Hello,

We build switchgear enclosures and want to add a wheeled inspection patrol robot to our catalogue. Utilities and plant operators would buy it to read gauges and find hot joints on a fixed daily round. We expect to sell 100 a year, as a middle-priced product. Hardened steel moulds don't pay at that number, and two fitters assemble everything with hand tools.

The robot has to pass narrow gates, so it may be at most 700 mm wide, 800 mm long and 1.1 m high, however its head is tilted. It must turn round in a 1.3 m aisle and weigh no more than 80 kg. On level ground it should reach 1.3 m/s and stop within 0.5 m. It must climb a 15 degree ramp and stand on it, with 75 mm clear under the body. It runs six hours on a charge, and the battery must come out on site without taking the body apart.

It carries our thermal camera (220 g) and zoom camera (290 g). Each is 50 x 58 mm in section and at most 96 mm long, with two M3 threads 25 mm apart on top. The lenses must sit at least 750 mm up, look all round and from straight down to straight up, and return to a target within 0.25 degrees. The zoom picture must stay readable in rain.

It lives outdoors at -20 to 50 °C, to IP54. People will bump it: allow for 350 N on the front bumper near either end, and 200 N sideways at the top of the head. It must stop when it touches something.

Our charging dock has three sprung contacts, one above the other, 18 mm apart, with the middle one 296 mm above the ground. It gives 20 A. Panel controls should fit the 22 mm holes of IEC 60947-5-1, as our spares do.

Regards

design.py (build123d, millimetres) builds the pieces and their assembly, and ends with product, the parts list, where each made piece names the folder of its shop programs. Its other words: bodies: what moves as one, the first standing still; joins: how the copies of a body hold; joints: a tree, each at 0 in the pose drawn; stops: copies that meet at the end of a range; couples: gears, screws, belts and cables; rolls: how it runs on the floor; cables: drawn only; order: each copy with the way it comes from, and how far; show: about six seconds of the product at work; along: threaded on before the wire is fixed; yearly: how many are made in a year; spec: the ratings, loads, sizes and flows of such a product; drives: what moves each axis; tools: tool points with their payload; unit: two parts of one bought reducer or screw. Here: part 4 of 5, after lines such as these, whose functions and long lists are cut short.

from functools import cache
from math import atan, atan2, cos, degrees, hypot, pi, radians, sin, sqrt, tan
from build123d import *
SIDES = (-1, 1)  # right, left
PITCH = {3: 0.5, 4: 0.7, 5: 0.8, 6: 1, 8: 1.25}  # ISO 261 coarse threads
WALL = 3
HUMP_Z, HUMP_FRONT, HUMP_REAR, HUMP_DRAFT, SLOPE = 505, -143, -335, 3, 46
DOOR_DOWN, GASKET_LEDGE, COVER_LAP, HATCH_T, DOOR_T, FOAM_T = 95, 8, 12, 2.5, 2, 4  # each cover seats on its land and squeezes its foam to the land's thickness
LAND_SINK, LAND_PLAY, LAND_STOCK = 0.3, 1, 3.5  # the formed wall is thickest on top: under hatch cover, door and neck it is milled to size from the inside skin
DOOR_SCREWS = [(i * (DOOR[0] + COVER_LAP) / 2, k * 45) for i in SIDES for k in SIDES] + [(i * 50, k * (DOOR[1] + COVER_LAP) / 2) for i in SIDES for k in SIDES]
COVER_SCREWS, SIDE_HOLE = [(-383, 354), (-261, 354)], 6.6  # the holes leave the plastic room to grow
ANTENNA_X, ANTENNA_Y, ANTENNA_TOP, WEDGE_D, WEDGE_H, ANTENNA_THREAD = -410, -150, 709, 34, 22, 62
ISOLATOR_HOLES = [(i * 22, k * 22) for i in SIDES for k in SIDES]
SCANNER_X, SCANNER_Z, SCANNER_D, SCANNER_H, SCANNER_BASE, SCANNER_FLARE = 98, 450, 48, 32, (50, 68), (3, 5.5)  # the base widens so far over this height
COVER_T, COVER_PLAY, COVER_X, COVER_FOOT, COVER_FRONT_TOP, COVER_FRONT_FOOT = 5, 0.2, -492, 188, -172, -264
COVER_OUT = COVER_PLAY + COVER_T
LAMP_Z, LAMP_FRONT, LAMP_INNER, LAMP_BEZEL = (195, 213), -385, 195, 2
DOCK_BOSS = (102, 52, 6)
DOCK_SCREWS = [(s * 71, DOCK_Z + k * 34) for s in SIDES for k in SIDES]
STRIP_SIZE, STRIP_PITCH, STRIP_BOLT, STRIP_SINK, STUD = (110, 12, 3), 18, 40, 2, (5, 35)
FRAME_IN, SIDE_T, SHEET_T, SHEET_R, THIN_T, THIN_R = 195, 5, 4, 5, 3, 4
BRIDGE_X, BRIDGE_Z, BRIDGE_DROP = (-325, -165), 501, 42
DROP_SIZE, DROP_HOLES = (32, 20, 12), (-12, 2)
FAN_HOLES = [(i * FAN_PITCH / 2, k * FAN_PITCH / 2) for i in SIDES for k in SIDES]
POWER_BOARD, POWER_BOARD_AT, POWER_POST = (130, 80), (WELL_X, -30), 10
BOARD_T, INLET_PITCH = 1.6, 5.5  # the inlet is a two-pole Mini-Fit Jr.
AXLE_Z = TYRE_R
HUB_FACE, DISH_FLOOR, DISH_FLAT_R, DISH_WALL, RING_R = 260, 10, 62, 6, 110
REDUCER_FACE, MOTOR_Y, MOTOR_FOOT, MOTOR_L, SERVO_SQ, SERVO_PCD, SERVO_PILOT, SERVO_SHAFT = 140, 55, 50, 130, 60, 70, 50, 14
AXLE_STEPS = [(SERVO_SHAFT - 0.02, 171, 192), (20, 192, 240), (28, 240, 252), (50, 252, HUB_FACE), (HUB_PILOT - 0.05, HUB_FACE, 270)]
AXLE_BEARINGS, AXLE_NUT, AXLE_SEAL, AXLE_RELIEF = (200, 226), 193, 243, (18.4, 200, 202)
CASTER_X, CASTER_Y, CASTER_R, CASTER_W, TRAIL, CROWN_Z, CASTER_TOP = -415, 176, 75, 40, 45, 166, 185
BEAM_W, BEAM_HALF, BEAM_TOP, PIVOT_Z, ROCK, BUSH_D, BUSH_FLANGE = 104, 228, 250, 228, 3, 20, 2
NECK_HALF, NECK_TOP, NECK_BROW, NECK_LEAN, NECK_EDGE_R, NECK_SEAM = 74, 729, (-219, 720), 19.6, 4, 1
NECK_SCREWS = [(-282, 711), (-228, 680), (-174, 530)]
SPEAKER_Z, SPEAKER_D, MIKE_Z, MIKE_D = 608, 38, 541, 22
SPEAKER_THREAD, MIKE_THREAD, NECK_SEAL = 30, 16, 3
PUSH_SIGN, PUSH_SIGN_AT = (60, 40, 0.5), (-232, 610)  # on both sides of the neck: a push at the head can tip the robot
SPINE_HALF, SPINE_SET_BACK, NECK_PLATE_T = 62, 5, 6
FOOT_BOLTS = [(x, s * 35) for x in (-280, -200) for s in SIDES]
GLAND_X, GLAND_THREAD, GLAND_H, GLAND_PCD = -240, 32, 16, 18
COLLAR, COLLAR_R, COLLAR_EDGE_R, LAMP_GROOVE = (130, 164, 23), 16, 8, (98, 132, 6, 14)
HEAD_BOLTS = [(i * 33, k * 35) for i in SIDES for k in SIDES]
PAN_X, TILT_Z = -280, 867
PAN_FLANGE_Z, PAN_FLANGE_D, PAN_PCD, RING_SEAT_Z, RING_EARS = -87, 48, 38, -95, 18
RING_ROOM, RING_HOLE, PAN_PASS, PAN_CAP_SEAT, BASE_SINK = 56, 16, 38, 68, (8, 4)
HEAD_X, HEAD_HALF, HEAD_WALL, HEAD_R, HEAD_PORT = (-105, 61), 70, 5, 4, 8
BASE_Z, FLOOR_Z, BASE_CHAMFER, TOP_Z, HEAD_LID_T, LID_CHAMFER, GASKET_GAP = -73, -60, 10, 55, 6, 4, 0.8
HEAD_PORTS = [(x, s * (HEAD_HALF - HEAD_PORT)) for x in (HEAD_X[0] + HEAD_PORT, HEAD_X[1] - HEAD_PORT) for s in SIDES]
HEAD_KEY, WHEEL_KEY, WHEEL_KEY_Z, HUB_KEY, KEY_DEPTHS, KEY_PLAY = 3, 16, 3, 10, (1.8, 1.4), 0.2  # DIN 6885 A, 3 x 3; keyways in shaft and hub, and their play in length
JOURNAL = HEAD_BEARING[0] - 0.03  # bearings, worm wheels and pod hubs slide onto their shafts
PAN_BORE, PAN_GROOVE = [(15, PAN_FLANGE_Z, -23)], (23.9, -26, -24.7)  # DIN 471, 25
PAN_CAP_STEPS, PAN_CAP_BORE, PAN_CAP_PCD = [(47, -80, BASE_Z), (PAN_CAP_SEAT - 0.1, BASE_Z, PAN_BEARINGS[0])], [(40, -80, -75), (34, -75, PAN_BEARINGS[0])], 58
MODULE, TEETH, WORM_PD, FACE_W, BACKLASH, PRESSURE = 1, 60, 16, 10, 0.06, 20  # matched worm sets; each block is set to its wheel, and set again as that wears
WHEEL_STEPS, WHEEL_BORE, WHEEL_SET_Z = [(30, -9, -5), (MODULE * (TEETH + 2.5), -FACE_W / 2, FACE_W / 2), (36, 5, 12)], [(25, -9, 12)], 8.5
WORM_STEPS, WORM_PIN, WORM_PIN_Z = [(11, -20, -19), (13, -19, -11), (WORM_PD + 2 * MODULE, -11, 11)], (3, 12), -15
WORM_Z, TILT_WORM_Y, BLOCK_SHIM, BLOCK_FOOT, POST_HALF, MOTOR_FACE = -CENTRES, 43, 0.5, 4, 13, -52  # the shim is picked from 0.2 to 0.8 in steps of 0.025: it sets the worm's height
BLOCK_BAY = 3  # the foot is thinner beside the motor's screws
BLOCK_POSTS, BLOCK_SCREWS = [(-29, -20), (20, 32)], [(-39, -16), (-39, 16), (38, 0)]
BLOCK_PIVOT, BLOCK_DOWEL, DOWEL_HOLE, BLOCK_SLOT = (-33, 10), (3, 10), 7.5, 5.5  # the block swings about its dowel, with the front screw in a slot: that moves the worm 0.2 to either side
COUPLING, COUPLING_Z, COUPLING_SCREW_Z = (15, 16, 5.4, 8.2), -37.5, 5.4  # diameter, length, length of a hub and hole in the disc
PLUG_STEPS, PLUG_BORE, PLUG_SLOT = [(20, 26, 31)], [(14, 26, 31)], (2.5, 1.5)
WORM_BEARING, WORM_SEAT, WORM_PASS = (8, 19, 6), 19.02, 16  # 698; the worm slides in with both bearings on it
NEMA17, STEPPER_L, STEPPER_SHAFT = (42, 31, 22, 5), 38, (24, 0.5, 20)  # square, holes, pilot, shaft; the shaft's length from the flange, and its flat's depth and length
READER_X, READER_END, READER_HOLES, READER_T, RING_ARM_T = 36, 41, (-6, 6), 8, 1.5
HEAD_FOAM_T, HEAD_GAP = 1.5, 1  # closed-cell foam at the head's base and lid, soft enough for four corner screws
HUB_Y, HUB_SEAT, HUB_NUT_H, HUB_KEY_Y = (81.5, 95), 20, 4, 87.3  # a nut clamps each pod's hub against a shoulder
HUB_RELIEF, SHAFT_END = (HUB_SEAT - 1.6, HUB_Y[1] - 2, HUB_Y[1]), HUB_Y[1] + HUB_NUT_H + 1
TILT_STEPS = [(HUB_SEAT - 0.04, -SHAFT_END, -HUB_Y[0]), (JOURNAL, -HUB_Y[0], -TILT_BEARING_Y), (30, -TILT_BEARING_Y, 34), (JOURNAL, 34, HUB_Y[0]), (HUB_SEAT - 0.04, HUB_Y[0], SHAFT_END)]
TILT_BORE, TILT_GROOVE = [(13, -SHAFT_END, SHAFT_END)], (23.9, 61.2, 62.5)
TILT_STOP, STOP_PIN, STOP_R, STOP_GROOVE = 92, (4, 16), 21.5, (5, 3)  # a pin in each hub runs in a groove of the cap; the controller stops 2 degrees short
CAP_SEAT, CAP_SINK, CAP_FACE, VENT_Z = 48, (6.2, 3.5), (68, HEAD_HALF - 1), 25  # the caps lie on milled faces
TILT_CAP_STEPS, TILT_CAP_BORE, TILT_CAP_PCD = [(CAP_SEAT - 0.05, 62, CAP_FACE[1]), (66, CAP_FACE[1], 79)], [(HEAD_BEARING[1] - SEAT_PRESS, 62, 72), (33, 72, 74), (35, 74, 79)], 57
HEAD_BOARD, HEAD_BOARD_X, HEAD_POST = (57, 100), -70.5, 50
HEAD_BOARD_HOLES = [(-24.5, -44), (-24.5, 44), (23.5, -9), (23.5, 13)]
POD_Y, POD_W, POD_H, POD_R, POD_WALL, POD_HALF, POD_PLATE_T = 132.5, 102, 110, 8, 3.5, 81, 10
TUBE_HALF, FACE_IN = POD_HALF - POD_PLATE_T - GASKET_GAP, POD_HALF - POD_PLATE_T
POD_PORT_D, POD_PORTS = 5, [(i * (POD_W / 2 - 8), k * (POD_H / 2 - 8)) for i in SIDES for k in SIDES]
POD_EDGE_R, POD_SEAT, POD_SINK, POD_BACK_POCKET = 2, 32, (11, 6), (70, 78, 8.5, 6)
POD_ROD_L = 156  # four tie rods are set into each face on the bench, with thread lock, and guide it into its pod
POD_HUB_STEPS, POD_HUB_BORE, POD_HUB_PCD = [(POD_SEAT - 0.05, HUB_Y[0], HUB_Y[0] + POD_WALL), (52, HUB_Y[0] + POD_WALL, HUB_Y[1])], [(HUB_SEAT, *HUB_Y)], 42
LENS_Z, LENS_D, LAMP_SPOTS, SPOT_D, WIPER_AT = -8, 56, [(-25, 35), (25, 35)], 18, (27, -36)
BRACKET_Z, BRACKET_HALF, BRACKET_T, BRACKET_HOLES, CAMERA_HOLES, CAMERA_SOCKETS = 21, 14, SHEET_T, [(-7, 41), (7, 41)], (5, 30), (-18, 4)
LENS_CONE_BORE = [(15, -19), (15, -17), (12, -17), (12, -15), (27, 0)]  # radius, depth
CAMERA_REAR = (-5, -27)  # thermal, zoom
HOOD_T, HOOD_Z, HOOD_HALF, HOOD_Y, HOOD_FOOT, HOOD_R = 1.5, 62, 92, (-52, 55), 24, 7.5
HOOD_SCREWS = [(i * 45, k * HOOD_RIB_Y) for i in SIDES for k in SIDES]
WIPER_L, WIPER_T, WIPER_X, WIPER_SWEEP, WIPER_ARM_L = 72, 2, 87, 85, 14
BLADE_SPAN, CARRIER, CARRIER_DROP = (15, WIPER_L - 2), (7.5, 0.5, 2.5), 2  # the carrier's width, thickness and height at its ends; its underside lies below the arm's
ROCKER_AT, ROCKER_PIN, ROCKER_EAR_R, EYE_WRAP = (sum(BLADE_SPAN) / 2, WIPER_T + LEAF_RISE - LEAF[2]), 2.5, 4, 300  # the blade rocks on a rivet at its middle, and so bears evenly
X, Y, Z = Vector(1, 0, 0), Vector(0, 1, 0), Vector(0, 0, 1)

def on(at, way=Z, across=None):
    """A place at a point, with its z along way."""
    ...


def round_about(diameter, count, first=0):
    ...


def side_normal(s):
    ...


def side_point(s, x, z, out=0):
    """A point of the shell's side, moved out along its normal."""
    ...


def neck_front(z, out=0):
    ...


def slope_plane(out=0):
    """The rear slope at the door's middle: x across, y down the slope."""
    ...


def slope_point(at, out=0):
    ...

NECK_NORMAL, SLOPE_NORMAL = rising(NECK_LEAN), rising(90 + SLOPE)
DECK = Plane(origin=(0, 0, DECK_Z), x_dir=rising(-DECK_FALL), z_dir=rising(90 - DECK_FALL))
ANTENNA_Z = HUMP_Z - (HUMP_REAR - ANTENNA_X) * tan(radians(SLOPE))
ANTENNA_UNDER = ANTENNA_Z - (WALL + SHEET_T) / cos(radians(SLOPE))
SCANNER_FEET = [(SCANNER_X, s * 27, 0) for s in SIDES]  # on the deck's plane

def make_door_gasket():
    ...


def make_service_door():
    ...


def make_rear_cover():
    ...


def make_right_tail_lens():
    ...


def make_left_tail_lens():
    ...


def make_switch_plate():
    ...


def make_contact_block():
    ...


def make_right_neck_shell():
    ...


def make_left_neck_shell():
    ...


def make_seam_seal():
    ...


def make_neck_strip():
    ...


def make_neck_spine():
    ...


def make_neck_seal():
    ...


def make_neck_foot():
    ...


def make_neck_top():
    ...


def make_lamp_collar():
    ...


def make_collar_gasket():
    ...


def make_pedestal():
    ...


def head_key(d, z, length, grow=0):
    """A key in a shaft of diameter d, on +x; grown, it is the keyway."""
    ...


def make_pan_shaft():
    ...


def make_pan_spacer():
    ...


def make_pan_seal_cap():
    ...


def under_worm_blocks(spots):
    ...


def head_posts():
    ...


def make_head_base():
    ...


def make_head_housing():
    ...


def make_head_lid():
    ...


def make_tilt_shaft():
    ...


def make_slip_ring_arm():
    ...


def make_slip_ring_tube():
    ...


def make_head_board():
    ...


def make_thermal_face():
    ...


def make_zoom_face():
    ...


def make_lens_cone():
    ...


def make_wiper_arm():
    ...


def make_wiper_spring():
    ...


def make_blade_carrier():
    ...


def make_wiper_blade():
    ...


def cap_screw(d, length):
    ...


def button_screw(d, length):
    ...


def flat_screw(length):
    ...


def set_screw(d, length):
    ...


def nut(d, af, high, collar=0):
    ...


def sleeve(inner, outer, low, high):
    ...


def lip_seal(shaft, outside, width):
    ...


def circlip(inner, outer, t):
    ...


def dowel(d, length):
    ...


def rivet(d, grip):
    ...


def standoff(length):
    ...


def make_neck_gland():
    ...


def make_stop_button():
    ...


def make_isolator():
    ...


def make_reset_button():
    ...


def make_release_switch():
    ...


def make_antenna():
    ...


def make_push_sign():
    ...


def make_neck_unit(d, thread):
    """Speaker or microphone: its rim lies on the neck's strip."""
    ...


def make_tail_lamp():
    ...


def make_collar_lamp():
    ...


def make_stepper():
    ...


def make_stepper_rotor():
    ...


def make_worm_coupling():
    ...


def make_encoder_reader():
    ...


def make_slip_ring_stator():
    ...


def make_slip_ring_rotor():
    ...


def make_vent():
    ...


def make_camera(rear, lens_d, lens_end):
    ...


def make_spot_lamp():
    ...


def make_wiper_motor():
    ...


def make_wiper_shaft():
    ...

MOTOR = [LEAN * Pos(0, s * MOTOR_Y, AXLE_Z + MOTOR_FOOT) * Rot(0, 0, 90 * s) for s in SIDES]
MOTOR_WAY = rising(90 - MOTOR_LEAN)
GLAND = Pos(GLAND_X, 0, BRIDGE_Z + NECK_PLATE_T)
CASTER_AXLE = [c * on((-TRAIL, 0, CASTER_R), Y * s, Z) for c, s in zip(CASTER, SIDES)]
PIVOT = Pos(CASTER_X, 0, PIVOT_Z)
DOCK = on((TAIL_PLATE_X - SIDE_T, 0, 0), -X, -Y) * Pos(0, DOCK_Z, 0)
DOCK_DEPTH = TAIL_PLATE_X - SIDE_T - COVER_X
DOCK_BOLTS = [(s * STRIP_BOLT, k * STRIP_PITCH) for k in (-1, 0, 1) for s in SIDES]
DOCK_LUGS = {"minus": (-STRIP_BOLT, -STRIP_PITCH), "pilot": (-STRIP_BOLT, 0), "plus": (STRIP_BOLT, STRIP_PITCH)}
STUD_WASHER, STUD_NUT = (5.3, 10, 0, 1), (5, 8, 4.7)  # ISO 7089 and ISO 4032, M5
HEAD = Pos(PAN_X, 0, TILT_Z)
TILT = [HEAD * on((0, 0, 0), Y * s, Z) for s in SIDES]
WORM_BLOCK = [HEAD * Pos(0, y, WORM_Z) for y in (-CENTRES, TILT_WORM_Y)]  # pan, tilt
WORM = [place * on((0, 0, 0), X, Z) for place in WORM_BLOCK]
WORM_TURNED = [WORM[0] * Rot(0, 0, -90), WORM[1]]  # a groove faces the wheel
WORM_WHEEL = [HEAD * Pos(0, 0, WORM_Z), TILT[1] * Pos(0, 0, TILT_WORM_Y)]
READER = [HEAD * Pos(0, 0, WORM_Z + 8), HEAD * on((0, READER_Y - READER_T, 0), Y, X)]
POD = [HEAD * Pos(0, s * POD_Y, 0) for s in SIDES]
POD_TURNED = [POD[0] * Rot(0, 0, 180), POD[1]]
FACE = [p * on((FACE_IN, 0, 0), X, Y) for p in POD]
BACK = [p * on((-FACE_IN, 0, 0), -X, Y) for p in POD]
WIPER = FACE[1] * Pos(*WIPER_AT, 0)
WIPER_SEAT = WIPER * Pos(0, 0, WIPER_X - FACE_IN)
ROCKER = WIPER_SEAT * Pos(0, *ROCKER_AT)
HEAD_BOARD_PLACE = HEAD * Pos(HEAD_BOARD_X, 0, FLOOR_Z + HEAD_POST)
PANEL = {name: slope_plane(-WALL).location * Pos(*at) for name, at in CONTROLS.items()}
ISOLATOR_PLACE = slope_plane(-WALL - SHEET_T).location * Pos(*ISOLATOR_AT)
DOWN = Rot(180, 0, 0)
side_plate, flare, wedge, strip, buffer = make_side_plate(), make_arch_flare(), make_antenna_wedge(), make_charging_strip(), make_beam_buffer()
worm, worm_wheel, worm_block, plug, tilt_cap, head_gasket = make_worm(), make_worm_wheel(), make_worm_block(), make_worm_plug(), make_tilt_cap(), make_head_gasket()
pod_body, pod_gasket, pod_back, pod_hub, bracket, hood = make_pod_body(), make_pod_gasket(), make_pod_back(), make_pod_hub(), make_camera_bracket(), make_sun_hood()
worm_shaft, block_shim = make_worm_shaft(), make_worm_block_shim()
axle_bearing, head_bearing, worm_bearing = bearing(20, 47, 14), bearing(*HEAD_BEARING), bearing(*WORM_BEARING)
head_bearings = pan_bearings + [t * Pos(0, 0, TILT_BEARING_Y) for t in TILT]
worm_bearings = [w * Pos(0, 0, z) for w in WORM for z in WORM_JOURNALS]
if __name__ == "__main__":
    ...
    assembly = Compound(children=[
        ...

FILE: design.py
        *[Pos(SCANNER_X, s * 15, SCANNER_Z - 3.5) * DOWN * cap_screw(3, 8) for s in SIDES],  # Scanner screw
        *[DECK * Pos(*at) * DOWN * sleeve(3, 4, -4, 0) for at in SCANNER_FEET],  # Scanner base insert
        *[DECK * Pos(x, y, -WALL) * DOWN * cap_screw(3, 8) for x, y, _ in SCANNER_FEET],  # Scanner base screw
        slope_plane(-WALL - SHEET_T) * make_switch_plate(),  # Switch plate-1
        slope_plane(-WALL) * make_door_gasket(),  # Door gasket-1
        slope_plane(-LAND_SINK) * make_service_door(),  # Service door-1
        *[on(slope_point(at, DOOR_T - LAND_SINK), SLOPE_NORMAL) * button_screw(4, 10) for at in DOOR_SCREWS],  # Door screw
        Pos(ANTENNA_X, ANTENNA_Y, ANTENNA_Z) * wedge,  # Antenna wedge-1
        Pos(ANTENNA_X, ANTENNA_Y, ANTENNA_UNDER) * Rot(0, 180, 0) * wedge,  # Antenna wedge-2
        Pos(ANTENNA_X, ANTENNA_Y, ANTENNA_Z + WEDGE_H) * make_antenna(),  # Antenna-1
        Pos(ANTENNA_X, ANTENNA_Y, ANTENNA_UNDER - WEDGE_H) * DOWN * nut(16, 20, 4),  # Antenna nut-1
        PANEL["stop"] * make_stop_button(),  # Emergency stop button-1
        PANEL["reset"] * make_reset_button(),  # Reset button-1
        PANEL["release"] * make_release_switch(),  # Brake release switch-1
        *[place * Pos(0, 0, -SHEET_T) * DOWN * nut(22, 27, 4) for place in PANEL.values()],  # Panel nut
        ISOLATOR_PLACE * make_isolator(),  # Isolator switch-1
        *[ISOLATOR_PLACE * Pos(x, y, SHEET_T) * button_screw(4, 10) for x, y in ISOLATOR_HOLES],  # Isolator screw

        Location() * make_rear_cover(),  # Rear cover-1
        *[on(side_point(s, x, z, COVER_OUT), side_normal(s)) * button_screw(5, 16) for s in SIDES for x, z in COVER_SCREWS],  # Cover screw
        Location() * make_right_tail_lens(),  # Right tail lens-1
        Location() * make_left_tail_lens(),  # Left tail lens-1
        *[on(side_point(s, LAMP_FRONT - 42, sum(LAMP_Z) / 2, COVER_OUT - 3), -side_normal(s), X) * make_tail_lamp() for s in SIDES],  # Tail lamp
        DOCK * make_contact_block(),  # Contact block-1
        *[DOCK * Pos(0, k * STRIP_PITCH, DOCK_DEPTH - STRIP_SINK) * strip for k in (-1, 0, 1)],  # Charging strip
        *[DOCK * Pos(x, y, DOCK_DEPTH - STRIP_SINK + STRIP_SIZE[2]) * sleeve(0, STUD[0], -STUD[1], 0) for x, y in DOCK_BOLTS],  # Terminal stud
        *[DOCK * Pos(x, y, -DOCK_BOSS[2]) * DOWN * sleeve(*STUD_WASHER) for x, y in DOCK_BOLTS],  # Terminal washer
        *[DOCK * Pos(x, y, -DOCK_BOSS[2] - STUD_WASHER[3]) * DOWN * nut(*STUD_NUT) for x, y in DOCK_BOLTS],  # Terminal nut
        *[DOCK * Pos(x, y, -DOCK_BOSS[2] - STUD_WASHER[3] - STUD_NUT[2]) * DOWN * nut(*STUD_NUT) for x, y in DOCK_LUGS.values()],  # Lug nut
        *[on((COVER_X - COVER_T, y, z), -X) * button_screw(4, 25) for y, z in DOCK_SCREWS],  # Dock screw

        Pos(0, 0, BRIDGE_Z) * make_neck_foot(),  # Neck foot-1
        Pos(0, 0, HUMP_Z - WALL) * make_neck_seal(),  # Neck seal-1
        GLAND * make_neck_gland(),  # Neck gland-1
        Pos(GLAND_X, 0, BRIDGE_Z) * DOWN * nut(GLAND_THREAD, 36, 5),  # Gland nut-1
        Location() * make_neck_spine(),  # Neck spine-1
        Pos(PAN_X, 0, NECK_TOP - NECK_PLATE_T) * make_neck_top(),  # Neck top-1
        *[Pos(x, y, BRIDGE_Z + NECK_PLATE_T) * cap_screw(8, 16) for x, y in FOOT_BOLTS],  # Neck foot screw
        on(neck_front(SPEAKER_Z, -SPINE_SET_BACK), NECK_NORMAL) * make_neck_unit(SPEAKER_D, SPEAKER_THREAD),  # Speaker-1
        on(neck_front(SPEAKER_Z), -NECK_NORMAL) * sleeve(SPEAKER_THREAD + 0.5, SPEAKER_D - 2, 0, SPINE_SET_BACK),  # Speaker spacer-1
        on(neck_front(SPEAKER_Z, -SPINE_SET_BACK - SHEET_T), -NECK_NORMAL) * nut(30, 36, 5),  # Speaker nut-1
        on(neck_front(MIKE_Z, -SPINE_SET_BACK), NECK_NORMAL) * make_neck_unit(MIKE_D, MIKE_THREAD),  # Microphone-1
        on(neck_front(MIKE_Z), -NECK_NORMAL) * sleeve(MIKE_THREAD + 0.5, MIKE_D - 2, 0, SPINE_SET_BACK),  # Microphone spacer-1
        on(neck_front(MIKE_Z, -SPINE_SET_BACK - SHEET_T), -NECK_NORMAL) * nut(16, 20, 4),  # Microphone nut-1
        Location() * make_right_neck_shell(),  # Right neck shell-1
        Location() * make_left_neck_shell(),  # Left neck shell-1
        Plane.XZ.offset(-NECK_SEAM / 2) * make_seam_seal(),  # Seam seal-1
        *[on((x, s * (NECK_HALF - 8), z), Y * s) * cap_screw(4, 10) for s in SIDES for x, z in NECK_SCREWS],  # Neck screw
        *[on((PUSH_SIGN_AT[0], s * NECK_HALF, PUSH_SIGN_AT[1]), Y * s, X * -s) * make_push_sign() for s in SIDES],  # Push sign
        Location() * make_neck_strip(),  # Neck strip-1
        Pos(PAN_X, 0, NECK_TOP) * make_lamp_collar(),  # Lamp collar-1
        Pos(PAN_X, 0, NECK_TOP + COLLAR[2] - GASKET_GAP - LAMP_GROOVE[3]) * make_collar_lamp(),  # Collar lamp-1
        Pos(PAN_X, 0, NECK_TOP + COLLAR[2] - GASKET_GAP - 0.1) * make_collar_gasket(),  # Collar gasket-1
        *[Pos(PAN_X + x, y, NECK_TOP) * sleeve(6.4, 10, 0, COLLAR[2]) for x, y in HEAD_BOLTS],  # Collar spacer
        *[Pos(PAN_X + x, y, NECK_TOP - NECK_PLATE_T) * DOWN * cap_screw(6, 40) for x, y in HEAD_BOLTS],  # Head screw

        HEAD * make_pedestal(),  # Pedestal-1
        HEAD * make_pan_shaft(),  # Pan shaft-1
        *[HEAD * Pos(x, y, RING_SEAT_Z) * DOWN * cap_screw(4, 14) for x, y in round_about(PAN_PCD, 4, 45)],  # Pan shaft screw
        HEAD * Pos(0, 0, RING_SEAT_Z) * make_slip_ring_stator(),  # Slip ring stator-1
        HEAD * Pos(0, 0, RING_SEAT_Z) * make_slip_ring_rotor(),  # Slip ring rotor-1
        HEAD * make_slip_ring_tube(),  # Slip ring tube-1
        *[HEAD * Pos(s * RING_EARS, 0, RING_SEAT_Z - 2.5) * DOWN * cap_screw(3, 8) for s in SIDES],  # Slip ring screw
        READER[0] * Pos(0, 0, READER_T) * make_slip_ring_arm(),  # Slip ring arm-1
        HEAD * make_head_base(),  # Head base-1
        *[place * head_bearing[0] for place in head_bearings],  # Head bearing inner ring
        *[place * head_bearing[1] for place in head_bearings],  # Head bearing outer ring
        HEAD * make_pan_spacer(),  # Pan spacer-1
        HEAD * make_pan_seal_cap(),  # Pan seal cap-1
        HEAD * Pos(0, 0, PAN_CAP_BORE[0][1]) * lip_seal(30, 40, 5),  # Pan seal-1
        *[HEAD * Pos(x, y, BASE_Z) * DOWN * cap_screw(3, 8) for x, y in round_about(PAN_CAP_PCD, 6, 30)],  # Pan cap screw
        *[place * worm_wheel for place in WORM_WHEEL],  # Worm wheel
        *[place * head_key(JOURNAL, WHEEL_KEY_Z, WHEEL_KEY) for place in WORM_WHEEL],  # Wheel key
        *[place * on((JOURNAL / 2 - KEY_DEPTHS[0] + HEAD_KEY + 4, 0, WHEEL_SET_Z), X) * set_screw(4, 4) for place in WORM_WHEEL],  # Wheel set screw
        *[place * Pos(0, 0, FACE_W / 2) * sleeve(36.1, 50, 0, 1.4) for place in WORM_WHEEL],  # Encoder ring
        *[place * make_encoder_reader() for place in READER],  # Encoder reader
        *[HEAD * Pos(READER_X, y, FLOOR_Z) * standoff(30) for y in READER_HOLES],  # Pan reader post
        *[READER[0] * Pos(READER_X, y, READER_T + RING_ARM_T) * cap_screw(3, 16) for y in READER_HOLES],  # Pan reader screw
        *[READER[1] * Pos(READER_X, y, 0) * DOWN * cap_screw(3, 16) for y in READER_HOLES],  # Tilt reader screw
        HEAD * Pos(0, 0, PAN_GROOVE[1]) * Rot(0, 0, 180) * circlip(PAN_GROOVE[0], 31, 1.2),  # Shaft circlip-1
        TILT[1] * Pos(0, 0, TILT_GROOVE[2] - 1.2) * circlip(TILT_GROOVE[0], 30, 1.2),  # Tilt circlip-1
        *[place * worm_block for place in WORM_BLOCK],  # Worm block
        *[place * Pos(0, 0, FLOOR_Z - WORM_Z) * block_shim for place in WORM_BLOCK],  # Worm block shim
        *[HEAD * Pos(x, y, z + BLOCK_SHIM + BLOCK_FOOT - BLOCK_DOWEL[1]) * dowel(*BLOCK_DOWEL) for x, y, z in under_worm_blocks([BLOCK_PIVOT])],  # Worm block dowel
        *[place * worm_bearing[0] for place in worm_bearings],  # Worm bearing inner ring
        *[place * worm_bearing[1] for place in worm_bearings],  # Worm bearing outer ring
        *[w * worm_shaft for w in WORM_TURNED],  # Worm shaft
        *[w * worm for w in WORM_TURNED],  # Worm
        *[w * on((-WORM_PIN[1] / 2, 0, WORM_PIN_Z), X) * dowel(*WORM_PIN) for w in WORM_TURNED],  # Worm pin
        *[w * plug for w in WORM],  # Worm plug
        *[w * Pos(0, 0, COUPLING_Z) * make_worm_coupling() for w in WORM],  # Worm coupling
        *[w * on((r + 3, 0, COUPLING_Z + s * COUPLING_SCREW_Z), X) * set_screw(3, 3) for w in WORM for s, r in zip(SIDES, (NEMA17[3] / 2 - STEPPER_SHAFT[1], WORM_BEARING[0] / 2))],  # Coupling set screw
        *[w * Pos(0, 0, MOTOR_FACE) * make_stepper() for w in WORM],  # Stepper motor
        *[w * Pos(0, 0, MOTOR_FACE) * make_stepper_rotor() for w in WORM],  # Stepper rotor
        *[w * Pos(i * NEMA17[1] / 2, k * NEMA17[1] / 2, MOTOR_FACE + 6) * cap_screw(3, 10) for w in WORM for i in SIDES for k in SIDES],  # Stepper screw
        *[HEAD * Pos(x, y, z + BLOCK_SHIM + (BLOCK_BAY if x < 0 else BLOCK_FOOT)) * cap_screw(4, 10) for x, y, z in under_worm_blocks(BLOCK_SCREWS)],  # Worm block screw
        *[HEAD * Pos(0, 0, z) * head_gasket for z in (FLOOR_Z, TOP_Z - HEAD_LID_T - HEAD_GAP)],  # Head gasket
        HEAD * make_head_housing(),  # Head housing-1
        *[HEAD * Pos(x, y, FLOOR_Z - BASE_SINK[1]) * DOWN * cap_screw(4, 16) for x, y in HEAD_PORTS],  # Head base screw
        HEAD * on((HEAD_X[0], 0, VENT_Z), -X) * make_vent(),  # Vent-1
        TILT[1] * make_tilt_shaft(),  # Tilt shaft-1
        *[t * tilt_cap for t in TILT],  # Tilt cap
        *[t * Pos(0, 0, TILT_CAP_BORE[2][1]) * lip_seal(25, 35, 5) for t in TILT],  # Tilt seal
        *[t * Pos(x, y, TILT_CAP_STEPS[1][2] - CAP_SINK[1]) * cap_screw(3, 12) for t in TILT for x, y in round_about(TILT_CAP_PCD, 4, 45)],  # Tilt cap screw
        *[HEAD * Pos(*at) * standoff(HEAD_POST) for at in head_posts()],  # Head board post
        HEAD_BOARD_PLACE * make_head_board(),  # Head board-1
        *[HEAD_BOARD_PLACE * Pos(x, y, BOARD_T) * cap_screw(3, 8) for x, y in HEAD_BOARD_HOLES],  # Head board screw
        HEAD * make_head_lid(),  # Head lid-1
        *[HEAD * Pos(x, y, TOP_Z) * button_screw(4, 16) for x, y in HEAD_PORTS],  # Head lid screw

        *[p * pod_body for p in POD_TURNED],  # Pod body
        *[t * pod_hub for t in TILT],  # Pod hub
        *[t * Pos(x, y, POD_Y - POD_W / 2) * DOWN * flat_screw(10) for t in TILT for x, y in round_about(POD_HUB_PCD, 4, 45)],  # Pod hub screw
        *[t * head_key(TILT_STEPS[0][0], HUB_KEY_Y, HUB_KEY) for t in TILT],  # Hub key
        *[t * Pos(0, 0, HUB_Y[1]) * nut(HUB_SEAT, 24, HUB_NUT_H) for t in TILT],  # Hub nut
        *[t * Pos(STOP_R, 0, TILT_CAP_STEPS[1][2] - STOP_GROOVE[1] + 0.5) * dowel(*STOP_PIN) for t in TILT],  # Tilt stop pin
        *[place * Pos(0, 0, -GASKET_GAP - 0.1) * pod_gasket for place in FACE + BACK],  # Pod gasket
        FACE[0] * make_thermal_face(),  # Thermal face-1
        FACE[0] * Pos(0, LENS_Z, POD_PLATE_T) * make_lens_cone(),  # Lens cone-1
        FACE[0] * Pos(0, LENS_Z, POD_PLATE_T + LENS_CONE_BORE[0][1]) * sleeve(0, 29, 0, 2),  # Thermal window-1
        POD[0] * make_camera(CAMERA_REAR[0], 40, 58),  # Thermal camera-1
        FACE[1] * make_zoom_face(),  # Zoom face-1
        FACE[1] * Pos(0, LENS_Z, POD_PLATE_T - 3) * sleeve(0, LENS_D - 1, 0, 3),  # Zoom window-1
        POD[1] * make_camera(CAMERA_REAR[1], 44, 69),  # Zoom camera-1
        *[FACE[1] * Pos(x, y, 0) * make_spot_lamp() for x, y in LAMP_SPOTS],  # Spot lamp
        WIPER * make_wiper_motor(),  # Wiper motor-1
        WIPER * make_wiper_shaft(),  # Wiper shaft-1
        WIPER_SEAT * make_wiper_arm(),  # Wiper arm-1
        WIPER_SEAT * make_wiper_spring(),  # Wiper spring-1
        WIPER_SEAT * Pos(0, 0, -CARRIER_DROP) * make_blade_carrier(),  # Blade carrier-1
        ROCKER * on((CARRIER[0] / 2, 0, 0), X) * rivet(ROCKER_PIN, CARRIER[0]),  # Blade rivet-1
        WIPER_SEAT * Pos(0, 0, -CARRIER_DROP) * make_wiper_blade(),  # Wiper blade-1
        WIPER_SEAT * Pos(0, 0, WIPER_T) * nut(3, 5.5, 2.4, 1.6),  # Wiper nut-1
        *[p * bracket for p in POD],  # Camera bracket
        *[p * Pos(x, 0, BRACKET_Z + BRACKET_T) * cap_screw(3, 8) for p in POD for x in CAMERA_HOLES],  # Camera screw
        *[f * Pos(x, y, -BRACKET_T) * DOWN * cap_screw(3, 8) for f in FACE for x, y in BRACKET_HOLES],  # Bracket screw
        *[b * pod_back for b in BACK],  # Pod back
        *[b * Pos(x, y, POD_PLATE_T - 0.5) * sleeve(0, 4, -POD_ROD_L, 0) for b in BACK for x, y in POD_PORTS],  # Pod rod
        *[b * Pos(x, y, POD_PLATE_T - POD_SINK[1]) * nut(4, 7, 3.2, 1.8) for b in BACK for x, y in POD_PORTS],  # Pod nut
        *[p * Pos(x, y, POD_H / 2) * sleeve(4.3, 8, 0, HOOD_Z - HOOD_T - POD_H / 2) for p in POD for x, y in HOOD_SCREWS],  # Hood spacer
        *[p * hood for p in POD_TURNED],  # Sun hood
        *[p * Pos(x, y, HOOD_Z) * button_screw(4, 12) for p in POD for x, y in HOOD_SCREWS],  # Hood screw
    ])


# ------------------------------------------------------------------ the product
def made(name, material, finish, **words):
    return {name: {"folder": name.lower().replace(" ", "_"), "material": material, "finish": finish, **words}}


def bought(names, what, finish=None, **words):
    return {name: {"bought": what, **({"finish": finish} if finish else {}), **words} for name in names.split(", ")}


def thread(male, d, pitch, start, end):
    return {"male": male, "d": d, "pitch": pitch, "from": list(start), "to": list(end)}


def along_z(male, d, pitch, start, end, spots=((0, 0),)):
    return [thread(male, d, pitch, (x, y, start), (x, y, end)) for x, y in spots]


def post(names, length):
    return bought(names, f"hexagon standoff M3 x {length}, male and female", "stainless steel", material="stainless steel 304",
                  threads=along_z(True, 3, 0.5, 0, -5) + along_z(False, 3, 0.5, length, length - min(8, length - 1)))


def thin_nut(names, d, pitch, high):
    return bought(names, f"panel nut M{d} x {pitch:g}", "stainless steel", material="stainless steel 304", threads=along_z(False, d, pitch, 0, high))


SHEET_ALU, BAR_ALU, PROFILE_ALU, STAINLESS = "aluminium 5052-H32", "aluminium 6061-T6", "aluminium 6063-T6", "stainless steel 303"
SILVER, PALE, DARK, BLACK = "#c6c9dc paint", "#dcdaee paint", "#55565a paint", "#26262a paint"
ZINC_FLAKE = "zinc steel"  # ISO 10683, 480 h, on steel screws outside the seals of body and head; the black ones have it under their top coat
DRIVE_MOTOR = "brushless servo motor 60 mm, 24 V 200 W, 0.64 N m, 3000 rpm, with encoder and spring brake of 0.6 to 0.9 N m"
REDUCER = "right-angle planetary reducer 60 mm, 30:1"
SWIVEL_CASTER = "swivel caster 150 x 40, sealed double ball race, plate 80 x 60"
STEPPER = "stepper motor NEMA 17, 38 long, D-shaft 5 x 24, 24 V 1.2 A, 0.4 N m"
SLIP_RING = "capsule slip ring 22 mm, 14 circuits 2 A, two links of 100 Mbit Ethernet"
WIPER_MOTOR = "wiper gear motor 16 mm, 24 V 1 W, 0.1 N m, IP65 shaft seal, with encoder and park switch"

PIECES = {
    **{k: v for name in ("Floor pan", "Side plate", "Tail plate", "Well cover", "Bridge", "Right shell rail", "Left shell rail", "Battery tray", "Neck foot", "Neck spine", "Neck top")
       for k, v in made(name, SHEET_ALU, "#3a3b3f paint").items()},
    **made("Battery clamp", SHEET_ALU, "aluminium"), **made("Camera bracket", SHEET_ALU, "aluminium"), **made("Switch plate", SHEET_ALU, SILVER),
    **made("Hatch frame", SHEET_ALU, "aluminium"), **made("Hatch cover", SHEET_ALU, "aluminium"), **made("Service door", SHEET_ALU, SILVER), **made("Neck strip", SHEET_ALU, PALE), **made("Sun hood", SHEET_ALU, PALE),
    **made("Caster beam", SHEET_ALU, BLACK), **made("Bumper bar", BAR_ALU, "aluminium"), **made("Bumper spacer", BAR_ALU, "aluminium"), **made("Pivot pin", STAINLESS, "stainless steel"),
    **made("Beam buffer", "rubber EPDM", "black rubber"), **made("Battery pad", "rubber EPDM", "black rubber"),
    **made("Side seal", "foam", "black rubber"), **made("End seal", "foam", "black rubber"), **made("Neck seal", "foam", "black rubber"), **made("Seam seal", "foam", "black rubber"), **made("Door gasket", "foam", "black rubber"),
    **made("Lid gasket", "foam", "black rubber"), **made("Head gasket", "foam", "#d4d2e4 plastic"), **made("Pod gasket", "rubber EPDM", "#d4d2e4 plastic"), **made("Collar gasket", "rubber EPDM", "#d4d2e4 plastic"),
    **made("Body shell", "ABS", SILVER), **made("Deck lid", "ABS", SILVER), **made("Nose cover", "ABS", DARK), **made("Rear cover", "ABS", DARK),
    **made("Arch flare", "ASA", SILVER), **made("Scanner base", "ASA", SILVER), **made("Antenna wedge", "ASA", SILVER),
    **made("Right neck shell", "ASA", SILVER), **made("Left neck shell", "ASA", SILVER),
    **made("Right tail lens", "PETG", "#dceaff plastic"), **made("Left tail lens", "PETG", "#dceaff plastic"),
    **made("Bumper", "foam", "#47484c plastic"), **made("Contact block", "phenolic laminate", "black plastic"), **made("Charging strip", "copper", "nickel"),
    **made("Wheel", "cast iron EN-GJL-200", SILVER), **made("Tyre", "rubber NR", "#3c3c3e plastic"),
    **made("Axle housing", BAR_ALU, "aluminium"), **made("Bearing spacer", "steel C45", "steel"), **made("Drive sleeve", "steel C45", "blackened steel"),
    **made("Stub axle", "alloy steel 42CrMo4", "zinc steel", threads=along_z(True, 20, 1, AXLE_STEPS[1][1], AXLE_RELIEF[1])),
    **made("Lamp collar", "PC", "#ffd400 plastic"), **made("Pedestal", BAR_ALU, PALE), **made("Head base", BAR_ALU, PALE), **made("Head lid", BAR_ALU, PALE),
    **made("Head housing", PROFILE_ALU, PALE), **made("Pod body", PROFILE_ALU, PALE), **made("Thermal face", BAR_ALU, PALE), **made("Zoom face", BAR_ALU, PALE),
    **made("Pod back", BAR_ALU, PALE), **made("Pod hub", BAR_ALU, "aluminium"), **made("Lens cone", BAR_ALU, "#101012 paint"),
    **made("Pan shaft", STAINLESS, "stainless steel"), **made("Tilt shaft", STAINLESS, "stainless steel", threads=[thread(True, HUB_SEAT, 1, (0, 0, s * SHAFT_END), (0, 0, s * HUB_Y[1])) for s in SIDES]),
    **made("Pan spacer", BAR_ALU, "aluminium"), **made("Pan seal cap", BAR_ALU, "aluminium"), **made("Tilt cap", BAR_ALU, "aluminium"),
    **made("Worm shaft", STAINLESS, "stainless steel"), **made("Worm block shim", "stainless steel 304", "stainless steel"),
    **made("Worm block", BAR_ALU, "aluminium", threads=[thread(False, 20, 1, (32, 0, 0), (25, 0, 0))]), **made("Worm plug", STAINLESS, "stainless steel", threads=along_z(True, 20, 1, *PLUG_STEPS[0][1:])),
    **made("Slip ring tube", BAR_ALU, "aluminium"), **made("Wiper spring", "stainless spring steel 301", BLACK, flexible=True), **made("Blade carrier", "stainless steel 304", BLACK),
    **made("Slip ring arm", "stainless steel 304", "stainless steel"), **made("Wiper arm", "stainless steel 304", BLACK), **made("Wiper blade", "rubber EPDM", "black rubber"),
    **made("Power board", "FR4", "green"), **made("Head board", "FR4", "green"),

    **bought("Drive motor", DRIVE_MOTOR, BLACK, grams=1250), **bought("Drive motor rotor", DRIVE_MOTOR, "steel", grams=350),

    **bought("Reducer case", REDUCER, "aluminium", grams=1450, threads=along_z(False, 5, 0.8, REDUCER_FACE, REDUCER_FACE - 8, round_about(SERVO_PCD, 4, 45))
             + [thread(False, 4, 0.7, (x, MOTOR_FOOT, MOTOR_Y + z), (x, MOTOR_FOOT - 10, MOTOR_Y + z)) for x, z in round_about(SERVO_PCD, 4, 45)]),
    **bought("Reducer output", REDUCER, "steel", grams=150), **bought("Reducer input", REDUCER, "steel", grams=70),
    **bought("Caster plate", SWIVEL_CASTER, "#3c3c3e paint", grams=420), **bought("Caster fork", SWIVEL_CASTER, "#3c3c3e paint", grams=400), **bought("Caster axle", "ISO4017 M10x75", "zinc steel"), **bought("Caster axle nut", "ISO7040 M10"),
    **bought("Caster wheel", SWIVEL_CASTER, SILVER, grams=450), **bought("Caster tyre", SWIVEL_CASTER, "#303032 plastic", grams=200),
    **bought("Stepper motor", STEPPER, BLACK, grams=220, threads=along_z(False, 3, 0.5, 0, -5, [(i * NEMA17[1] / 2, k * NEMA17[1] / 2) for i in SIDES for k in SIDES])), **bought("Stepper rotor", STEPPER, "steel", grams=60),
    **bought("Slip ring stator", SLIP_RING, "black plastic", grams=25), **bought("Slip ring rotor", SLIP_RING, "brass", grams=15),
    **bought("Wiper motor", WIPER_MOTOR, BLACK, grams=30, threads=along_z(True, 10, 1, 0, POD_PLATE_T)),
    **bought("Wiper shaft", WIPER_MOTOR, "blackened steel", grams=5, threads=along_z(True, 3, 0.5, WIPER_X - FACE_IN + 1.8, WIPER_X - FACE_IN + 7)),
    **bought("Encoder ring", "absolute magnetic encoder ring 36 x 50", "black plastic", grams=12), **bought("Encoder reader", "absolute encoder read head 5 V, 17 bit", "#1d5c34 plastic", grams=6),
    **bought("Worm", "worm of a matched set, module 1, one start, pitch circle 16, bore 8, case-hardened and ground", "steel", material="case-hardening steel 16MnCr5"),
    **bought("Worm wheel", "throated worm wheel of a matched set, module 1, 60 teeth, bore 25 with keyway and set screw thread", "bronze", material="phosphor bronze",
             threads=[thread(False, 4, 0.7, (WHEEL_STEPS[2][0] / 2, 0, WHEEL_SET_Z), (WHEEL_BORE[0][0] / 2 + KEY_DEPTHS[1], 0, WHEEL_SET_Z))]),
    **bought("Worm coupling", "Oldham coupling 15 x 16, bores 5 and 8, disc with a centre hole", "aluminium", grams=6,
             threads=[thread(False, 3, 0.5, (COUPLING[0] / 2, 0, s * COUPLING_SCREW_Z), (d / 2, 0, s * COUPLING_SCREW_Z)) for s, d in zip(SIDES, (NEMA17[3], WORM_BEARING[0]))]),
    **bought("Battery", "LiFePO4 battery 25.6 V 40 Ah with protection board, charge gauge on CAN, thermistor, 80 A fuse, 40 W heating mat, touch-proof socket and two grips", "#274a8a plastic", grams=10500),
    **bought("Servo driver", "servo driver 24 V 10 A, 30 A peak forward, braking and reverse limited to 8.5 A, brake chopper, CAN, safe torque off, safe stop and safe speed, brake output", BLACK, grams=350),
    **bought("Drive contactor", "DC contactor 24 V 60 A with mirror contact and coil diode", "black plastic", grams=190), **bought("Precharge resistor", "resistor in an aluminium case, 22 ohm 50 W", "aluminium", grams=35),
    **bought("Supply buffer", "supercapacitor buffer module 24 V 5 A, 130 J, with supply-fail contact", BLACK, grams=180),
    **bought("Main fuse", "fuse holder with 60 A fuse", "black plastic", grams=50), **bought("Logic fuse", "fuse holder with 10 A fuse", "black plastic", grams=30),
    **bought("Charge guard", "ideal diode module 60 V 30 A with 25 A fuse", "aluminium", grams=50), **bought("Return bar", "covered bus bar 100 A, four studs", "black plastic", grams=70),
    **bought("Safety relay", "programmable safety relay 24 V 3 W, inputs for two-channel stop, 8k2 edge, sensors, key, reset and contactor feedback, instant and 0.7 s delayed contacts", "#e8c21a plastic", grams=280),
    **bought("Sensor box", "sensor distribution box 24 V 1 W, eight ports, CAN and switching outputs", BLACK, grams=120),
    **bought("Filter fan", "filter fan 80 mm, 24 V 2 W, 40 m3/h, IP54, with finger guard", "#8a8c90 plastic", grams=120, threads=along_z(False, 4, 0.7, 0, 7, FAN_HOLES)),
    **bought("Drop sensor, Step sensor", "laser distance sensor 24 V 0.5 W, 1.5 m, class 1, IP67", "black plastic", grams=15, threads=along_z(False, 3, 0.5, 0, 7, [(x, 0) for x in DROP_HOLES])),
    **bought("Computer", "fanless industrial computer 24 V 30 W, CAN, RS-485, audio", BLACK, grams=950),
    **bought("Network hub", "Ethernet hub, 5 ports, 12 V 2 W", "#3a5068 paint", grams=200), **bought("Radio bridge", "wireless bridge 12 V 5 W", "#d8d8d8 paint", grams=200),
    **bought("Inertial unit", "inertial measurement unit 5 V 0.5 W", "#c86a1e paint", grams=20), **bought("Converter", "DC converter 24 V to 12 V 5 A", "aluminium", grams=260),
    **bought("Bumper contact edge", "safety contact edge 18 x 32 x 625 with active ends, 24 V, 8k2, 20 mm overtravel", "black rubber", grams=220),
    **bought("Ultrasonic sensor", "ultrasonic sensor M18, 24 V 0.5 W, 2 m", "black plastic", grams=30, threads=along_z(True, 18, 1, 0, -28)),
    **bought("Charging socket", "charging socket, 3 poles, 30 V 20 A, IP65", "#4c4d52 plastic", grams=70, threads=along_z(True, 30, 1.5, 0, -30)),
    **bought("Laser scanner", "2D laser scanner 12 V 2 W, IP65", "#d0327e plastic", grams=110, threads=along_z(False, 3, 0.5, 0, 6, [(0, s * 15) for s in SIDES])),
    **bought("Antenna", "glass fibre rod antenna 5.8 GHz, bulkhead M16", "#dcdaee plastic", grams=120, threads=along_z(True, 16, 1, 0, -ANTENNA_THREAD)),
    **bought("Emergency stop button", "one-piece emergency stop button 22 mm, two NC contacts, 24 V, IP65", "#c0281e plastic", grams=45, threads=along_z(True, 22, 1, 0, -14)),
    **bought("Isolator switch", "battery isolator switch 24 V 100 A, two M8 studs, for rear mounting, IP65", "black plastic", grams=220, threads=along_z(False, 4, 0.7, 0, -8, ISOLATOR_HOLES)),
    **bought("Reset button", "one-piece push button 22 mm, NO contact, 24 V, IP65", "#2a62b8 plastic", grams=25, threads=along_z(True, 22, 1, 0, -14)),
    **bought("Brake release switch", "one-piece key switch 22 mm, spring return, NO and NC contact, 24 V 2 A, IP65", "black plastic", grams=45, threads=along_z(True, 22, 1, 0, -14)),
    **bought("Tail lamp", "LED module 24 V 1 W, potted", "white plastic", grams=8), **bought("Collar lamp", "LED strip 24 V 3 W, side-lit, potted", "white plastic", grams=12),
    **bought("Speaker", "waterproof speaker 38 mm, 8 ohm 3 W", "#4c4d52 plastic", grams=45, threads=along_z(True, 30, 1.5, 0, -14)),
    **bought("Microphone", "waterproof microphone 22 mm, 5 V", "#4c4d52 plastic", grams=15, threads=along_z(True, 16, 1, 0, -14)),
    **bought("Vent", "membrane vent M12 x 1.5", "#dcdaee plastic", grams=4, threads=along_z(True, 12, 1.5, 0, -6)),
    **bought("Drain", "breather drain M12 x 1.5", "black plastic", grams=4, threads=along_z(True, 12, 1.5, 0, -6)),
    **bought("Thermal camera", "thermal camera core 640 x 512, 12 V 2 W", BLACK, grams=220, threads=along_z(False, 3, 0.5, BRACKET_Z, BRACKET_Z - 5.5, [(x, 0) for x in CAMERA_HOLES])),
    **bought("Zoom camera", "zoom block camera 1080p 30x, 12 V 5 W", BLACK, grams=290, threads=along_z(False, 3, 0.5, BRACKET_Z, BRACKET_Z - 5.5, [(x, 0) for x in CAMERA_HOLES])),
    **bought("Thermal window", "germanium window 29 x 2", "#c8b070 paint", material="glass", grams=7), **bought("Zoom window", "tinted glass window 55 x 3", "#47464e plastic", material="glass", grams=18),
    **bought("Spot lamp", "LED spot lamp 12 V 1 W, sealed", "#47464e plastic", grams=8),

    **bought("Axle bearing inner ring, Axle bearing outer ring", "BEARING 6204"), **bought("Worm bearing inner ring, Worm bearing outer ring", "BEARING 698"),
    **bought("Head bearing inner ring", "ball bearing 6905 2RS, 25 x 42 x 9", "steel", grams=15), **bought("Head bearing outer ring", "ball bearing 6905 2RS, 25 x 42 x 9", "steel", grams=27),
    **bought("Axle seal", "lip seal 28 x 40 x 7", "black rubber", material="rubber NBR"), **bought("Pan seal", "lip seal 30 x 40 x 5", "black rubber", material="rubber NBR"),
    **bought("Tilt seal", "lip seal 25 x 35 x 5", "black rubber", material="rubber NBR"),
    **bought("Nose grommet", "sealing cable grommet 3 x 10, for 4 mm sheet", "black rubber", material="rubber EPDM"),
    **bought("Side grommet", "sealing cable grommet 3 x 10, for 5 mm sheet", "black rubber", material="rubber EPDM"),
    **bought("Bumper cable bush", "nylon bush 4 x 6.4 x 12", "black plastic", material="PA6"),
    **bought("Push sign", "self-adhesive warning sign 60 x 40 x 0.5: push only on level ground and at the body", "#ffd400 plastic", material="PC"),
    **bought("Neck gland", "split cable gland M32 x 1.5 for eight leads, IP65", "black plastic", grams=25, threads=along_z(True, GLAND_THREAD, 1.5, 0, -NECK_PLATE_T - 6)),
    **bought("Housing circlip", "circlip DIN 472, 47", "blackened steel", material="spring steel", flexible=True),
    **bought("Shaft circlip, Tilt circlip", "circlip DIN 471, 25", "blackened steel", material="spring steel", flexible=True),
    **bought("Axle nut", "self-locking shaft nut M20 x 1", "steel", material="steel C45", threads=along_z(False, 20, 1, 0, 7)),
    **bought("Axle key", "parallel key DIN 6885 A 5 x 5 x 18", "steel", material="steel C45"), **bought("Pivot bush", "flanged bronze bush 16 x 20 x 10", "bronze", material="sintered bronze"),
    **bought("Speaker spacer", "spacer 30.5 x 36 x 5", "aluminium", material=BAR_ALU), **bought("Microphone spacer", "spacer 16.5 x 20 x 5", "aluminium", material=BAR_ALU),
    **bought("Wheel key", "parallel key DIN 6885 A 3 x 3 x 16", "steel", material="steel C45"), **bought("Hub key", "parallel key DIN 6885 A 3 x 3 x 10", "steel", material="steel C45"),
    **bought("Worm block dowel", "ISO2338 3x10"), **bought("Worm pin", "ISO2338 3x12"), **bought("Blade rivet", "RIVET 2.5x7.5", BLACK),
    **bought("Pivot shim", "pack of shim rings DIN 988, 16 x 22, 2 thick", "stainless steel", material="stainless steel 304"), **bought("Step sensor spacer", "spacer 3.2 x 8 x 20", "aluminium", material=BAR_ALU),
    **bought("Tilt stop pin", "ISO2338 4x16", "stainless steel"), **bought("Sensor spacer", "spacer 18.2 x 24 x 11", "aluminium", material=BAR_ALU),
    **bought("Terminal stud", "brass stud M5 x 35", "brass", material="brass C360", threads=along_z(True, STUD[0], PITCH[STUD[0]], 0, -STUD[1])), **bought("Terminal washer", "ISO7089 M5"),
    **bought("Lid spacer", "spacer 3.2 x 7 x 3", "aluminium", material=BAR_ALU), **bought("Collar spacer", "spacer 6.4 x 10 x 23", "aluminium", material=BAR_ALU),
    **bought("Hood spacer", "spacer 4.3 x 8 x 5.5", "aluminium", material=BAR_ALU),
    **post("Power board post", POWER_POST), **post("Pan reader post", 30), **post("Head board post", HEAD_POST),
    **thin_nut("Sensor nut", 18, 1, 4), **thin_nut("Socket nut, Speaker nut", 30, 1.5, 5), **thin_nut("Antenna nut, Microphone nut", 16, 1, 4), **thin_nut("Panel nut", 22, 1, 4),
    **thin_nut("Gland nut", GLAND_THREAD, 1.5, 5), **thin_nut("Hub nut", HUB_SEAT, 1, HUB_NUT_H),
    **bought("Neck foot nut", "self-clinching nut M8", "zinc steel", material="steel C45", threads=along_z(False, 8, 1.25, 5.5, -1.4)), **bought("Housing nut", "CLINCH M6"),
    **bought("Lid insert", "INSERT M3x3"), **bought("Scanner base insert", "INSERT M3x4"), **bought("Battery rod", "ROD M6x235"),
    # Screws and plugs without a lock nut have a sealing lock patch on their thread, which their names leave out
    **bought("Pivot nut", "ISO7040 M10"), **bought("Caster nut", "ISO7040 M8"), **bought("Battery nut", "ISO7040 M6"), **bought("Terminal nut, Lug nut", "ISO4032 M5", "brass"), **bought("Wiper nut", "ISO10511 M3", BLACK),
    **bought("Power board screw, Head board screw, Camera screw, Bracket screw, Scanner screw, Scanner base screw", "ISO4762 M3x8"),
    **bought("Pan cap screw", "ISO4762 M3x8", BLACK), **bought("Slip ring screw", "ISO4762 M3x8", ZINC_FLAKE), **bought("Stepper screw", "ISO4762 M3x10"), **bought("Tilt cap screw", "ISO4762 M3x12", ZINC_FLAKE), **bought("Pan reader screw, Tilt reader screw", "ISO4762 M3x16"),
    **bought("Bay screw, Well screw, Unit screw, Guard screw", "ISO4762 M4x6"), **bought("Worm block screw, Filter screw", "ISO4762 M4x10"), **bought("Neck screw", "ISO4762 M4x10", BLACK),
    **bought("Pan shaft screw", "ISO4762 M4x14", ZINC_FLAKE), **bought("Motor screw", "ISO4762 M4x16"), **bought("Head base screw", "ISO4762 M4x16", ZINC_FLAKE), **bought("Wheel screw", "ISO4762 M4x14", BLACK), **bought("Pod rod", f"ROD M4x{POD_ROD_L}", "stainless steel"), **bought("Pod nut", "ISO10511 M4", "stainless steel"),
    **bought("Reducer screw", "ISO4762 M5x80", ZINC_FLAKE), **bought("Housing screw", "ISO4762 M6x20", ZINC_FLAKE), **bought("Bumper screw", "ISO4762 M6x30"), **bought("Head screw", "ISO4762 M6x40", ZINC_FLAKE),
    **bought("Neck foot screw", "ISO4762 M8x16", ZINC_FLAKE), **bought("Caster screw", "ISO4762 M8x20", ZINC_FLAKE),
    **bought("Door screw, Isolator screw", "ISO7380 M4x10", "stainless steel"), **bought("Hood screw", "ISO7380 M4x12", ZINC_FLAKE), **bought("Head lid screw", "ISO7380 M4x16", ZINC_FLAKE), **bought("Dock screw", "ISO7380 M4x25", BLACK), **bought("Shell screw", "ISO7380 M5x8", BLACK), **bought("Cover screw", "ISO7380 M5x16", BLACK),
    **bought("Lid screw, Hatch screw, Pod hub screw, Drop sensor screw", "ISO10642 M3x10", ZINC_FLAKE), **bought("Step sensor screw", "ISO10642 M3x30", ZINC_FLAKE),
    **bought("Coupling set screw", "ISO4026 M3x3"), **bought("Wheel set screw", "ISO4026 M4x4"),
}


def copies(names, k=0):
    """The k-th set of copies of each name; "8 Wheel screw" has eight in a set."""
    found = []
    for entry in names.split(", "):
        count, name = entry.split(" ", 1) if entry[0].isdigit() else (1, entry)
        found += [f"{name}-{k * int(count) + n + 1}" for n in range(int(count))]
    return found


def xyz(vector):
    return [round(v, 4) for v in Vector(vector)]


def joined(how, names, other, k=0):
    return [[copy, other if other[-1].isdigit() else f"{other}-{k + 1}", how] for copy in copies(names, k)]


def hinge(name, parent, at, axis, **words):
    return {"name": name, "type": "hinge", "on": parent, "moves": name, "at": xyz(at), "axis": xyz(axis), **words}


def put(names, way=None, travel=60, k=0, then=()):
    """A step of assembly; then: further moves on the way out."""
    step = {"put": [names] if names[0] == "@" else copies(names, k)}
    if then:
        return {**step, "path": [xyz(move) for move in (way * travel, *then)]}
    return {**step, "from": xyz(way), "travel": travel} if way else step


def group(name, *steps):
    return {"group": name, "steps": list(steps)}


HANDS = [(0, -1, "right"), (1, 1, "left")]
AXES = [(0, "pan"), (1, "tilt")]

BODIES = {
    "frame": copies("Floor pan"),
    **{f"{hand} wheel": copies("Wheel, Tyre, 8 Wheel screw, Stub axle, Axle nut, Axle key, Bearing spacer, Drive sleeve, 2 Axle bearing inner ring, Reducer output", k) for k, s, hand in HANDS},
    **{f"{hand} rotor": copies("Drive motor rotor, Reducer input", k) for k, s, hand in HANDS},
    "caster beam": copies("Caster beam, 2 Pivot bush, 2 Beam buffer, 2 Caster plate, 8 Caster screw, 8 Caster nut"),
    **{f"{hand} swivel": copies("Caster fork, Caster axle, Caster axle nut", k) for k, s, hand in HANDS},
    **{f"{hand} caster": copies("Caster wheel, Caster tyre", k) for k, s, hand in HANDS},
    "pan": copies("Head base, 4 Head bearing outer ring, Pan spacer, Pan seal cap, Pan seal, 6 Pan cap screw, Slip ring rotor, Slip ring tube, Slip ring arm, 2 Encoder reader, 2 Pan reader post, 2 Pan reader screw, "
                  "2 Tilt reader screw, 2 Worm block, 2 Worm block shim, 2 Worm block dowel, 4 Worm bearing outer ring, 2 Worm plug, 2 Stepper motor, 8 Stepper screw, 6 Worm block screw, 2 Head gasket, Head housing, "
                  "4 Head base screw, Vent, 2 Tilt cap, 2 Tilt seal, 8 Tilt cap screw, 4 Head board post, Head board, 4 Head board screw, Head lid, 4 Head lid screw"),
    **{f"{axis} worm": copies("Worm, Worm shaft, Worm pin, 2 Worm bearing inner ring, Worm coupling, 2 Coupling set screw, Stepper rotor", k) for k, axis in AXES},
    "tilt": copies("Worm wheel, Wheel key, Wheel set screw, Encoder ring, 2 Head bearing inner ring", 1)
    + copies("Tilt shaft, Tilt circlip, 2 Pod body, 2 Pod hub, 8 Pod hub screw, 2 Hub key, 2 Hub nut, 2 Tilt stop pin, 4 Pod gasket, Thermal face, Lens cone, Thermal window, Thermal camera, Zoom face, Zoom window, "
             "Zoom camera, 2 Spot lamp, Wiper motor, 2 Camera bracket, 4 Camera screw, 4 Bracket screw, 2 Pod back, 8 Pod rod, 8 Pod nut, 8 Hood spacer, 2 Sun hood, 8 Hood screw"),
    "wiper": copies("Wiper shaft, Wiper arm, Wiper spring, Wiper nut"),
    "blade": copies("Blade carrier, Blade rivet, Wiper blade"),
}

# Sealant lies under the axle housings' flanges, the pan shaft's flange, tilt caps, pan cap, pod hubs, fans, rear sensors, scanner base, antenna wedge and contact block. It holds nothing and has no join here
JOINS = [
    *joined("weld", "2 Side plate, Battery tray, Well cover", "Floor pan-1"), *joined("weld", "2 Side plate, Well cover", "Tail plate-1"), *joined("weld", "2 Side plate", "Bridge-1"),
    *joined("weld", "Right shell rail", "Side plate-1"), *joined("weld", "Left shell rail", "Side plate-2"), *joined("weld", "Neck foot, Neck top", "Neck spine-1"),
    *joined("snap", "Nose grommet", "Floor pan-1"), *joined("glue", "Neck seal", "Neck foot-1"), *joined("glue", "Seam seal", "Left neck shell-1"),
    *[join for k in (0, 1) for join in (*joined("snap", "3 Side grommet", "Side plate", k), *joined("glue", "Side seal", "Side plate", k))],
    ["End seal-1", "Floor pan-1", "glue"], ["End seal-2", "Tail plate-1", "glue"],
    # Neck foot nuts and housing nuts are clinched: the sheet flows into a groove under their knurl, which is not drawn
    *joined("press", "4 Neck foot nut", "Bridge-1"), *joined("press", "2 Pivot bush", "Caster beam-1"), *joined("glue", "2 Beam buffer", "Caster beam-1"), *joined("glue", "Battery pad", "Battery tray-1"),
    *[join for k in (0, 1) for join in (
        *joined("press", "4 Housing nut", "Side plate", k), *joined("press", "2 Axle bearing outer ring, Axle seal", "Axle housing", k), *joined("snap", "Housing circlip", "Axle housing", k),
        # Inner rings and their ground seats are both drawn nominal: the ring's minus tolerance gives the light press. The caster's maker casts its tyre onto its wheel
        *joined("press", "2 Axle bearing inner ring", "Stub axle", k), *joined("overmould", "Tyre", "Wheel", k), *joined("glue", "Caster tyre", "Caster wheel", k), *joined("glue", "Encoder ring", "Worm wheel", k),
        *joined("press", "2 Worm bearing inner ring, Worm, Worm pin", "Worm shaft", k), *joined("press", "Tilt seal", "Tilt cap", k), *joined("press", "Tilt stop pin", "Pod hub", k))],
    *joined("press", "2 Worm block dowel", "Head base-1"), *[join for k in range(3) for join in joined("solder", "2 Terminal stud", "Charging strip", k)],
    # The flat gaskets are self-adhesive on one side
    ["Head gasket-1", "Head base-1", "glue"], ["Head gasket-2", "Head housing-1", "glue"], *joined("glue", "Collar gasket", "Lamp collar-1"),
    *[[f"Pod gasket-{k + 1}", plate, "glue"] for k, plate in enumerate(copies("Thermal face, Zoom face, 2 Pod back"))],
    *joined("glue", "Bumper bar, Bumper contact edge", "Bumper-1"), *joined("glue", "Bumper cable bush", "Bumper bar-1"),
    # The knurled brass inserts of lid and scanner base are melted in
    *joined("glue", "2 Arch flare, Hatch frame, Switch plate", "Body shell-1"), *joined("glue", "Lid gasket", "Hatch frame-1"), *joined("glue", "Door gasket", "Switch plate-1"), *joined("press", "4 Lid insert", "Body shell-1"),
    *joined("press", "2 Scanner base insert", "Scanner base-1"), *joined("glue", "Right tail lens, Left tail lens", "Rear cover-1"),
    ["Tail lamp-1", "Right tail lens-1", "glue"], ["Tail lamp-2", "Left tail lens-1", "glue"],
    ["Push sign-1", "Right neck shell-1", "glue"], ["Push sign-2", "Left neck shell-1", "glue"],
    *joined("glue", "Slip ring tube", "Slip ring rotor-1"), *joined("glue", "Collar lamp", "Lamp collar-1"),
    # The head's inner rings slide on with retaining compound, and come off warm
    *joined("press", "2 Head bearing outer ring", "Head base-1"), *joined("glue", "2 Head bearing inner ring", "Pan shaft-1"), *joined("press", "Pan seal", "Pan seal cap-1"),
    ["Head bearing outer ring-3", "Tilt cap-1", "press"], ["Head bearing outer ring-4", "Tilt cap-2", "press"], *joined("glue", "2 Head bearing inner ring", "Tilt shaft-1", 1),
    *joined("snap", "Shaft circlip", "Pan shaft-1"), *joined("snap", "Tilt circlip", "Tilt shaft-1"),
    *joined("glue", "Lens cone", "Thermal face-1"), *joined("glue", "Thermal window", "Lens cone-1"), *joined("glue", "Zoom window, 2 Spot lamp", "Zoom face-1"),
    *joined("weld", "Wiper arm", "Wiper spring-1"), *joined("stake", "Blade rivet", "Blade carrier-1"), *joined("glue", "Wiper blade", "Blade carrier-1"),
]

JOINTS = [
    *[hinge(f"{hand} wheel", "frame", (0, s * HUB_FACE, AXLE_Z), Y) for k, s, hand in HANDS],
    *[hinge(f"{hand} rotor", "frame", MOTOR[k].position, MOTOR_WAY) for k, s, hand in HANDS],
    hinge("caster beam", "frame", PIVOT.position, X, range=[-ROCK, ROCK], holds_by="load"),
    *[hinge(f"{hand} swivel", "caster beam", (CASTER_X, s * CASTER_Y, CROWN_Z), Z) for k, s, hand in HANDS],
    *[hinge(f"{hand} caster", f"{hand} swivel", CASTER_AXLE[k].position, Y) for k, s, hand in HANDS],
    hinge("pan", "frame", (PAN_X, 0, TILT_Z + BASE_Z), Z),
    hinge("tilt", "pan", HEAD.position, -Y, range=[-TILT_STOP, TILT_STOP]),
    *[hinge(f"{axis} worm", "pan", WORM[k].position, X) for k, axis in AXES],
    hinge("wiper", "tilt", WIPER.position, X, range=[0, WIPER_SWEEP]),
    hinge("blade", "wiper", ROCKER.position, Y, range=[-1, 1], holds_by="load"),  # the window lays it flat
]


def caster_steps():
    return [
        group("caster beam", put("Caster beam"), put("Pivot bush", -X), put("Pivot bush", X, k=1), put("2 Beam buffer", Z, 100),
              *[step for k, s, hand in HANDS for step in (put("Caster plate, Caster fork, Caster wheel, Caster tyre", -Z, k=k), put("4 Caster screw", -Z, 200, k), put("4 Caster nut", Z, 80, k),
                                                        put("Caster axle", Y * s, 120, k), put("Caster axle nut", Y * -s, 30, k))]),  # axle and nut come fitted in the caster
        put("@caster beam", -Z, 200), put("2 Pivot shim", -Z, 100), put("Pivot pin", -X, 160), put("Pivot nut", X, 30, then=[Z * 200, X * -250]),
    ]
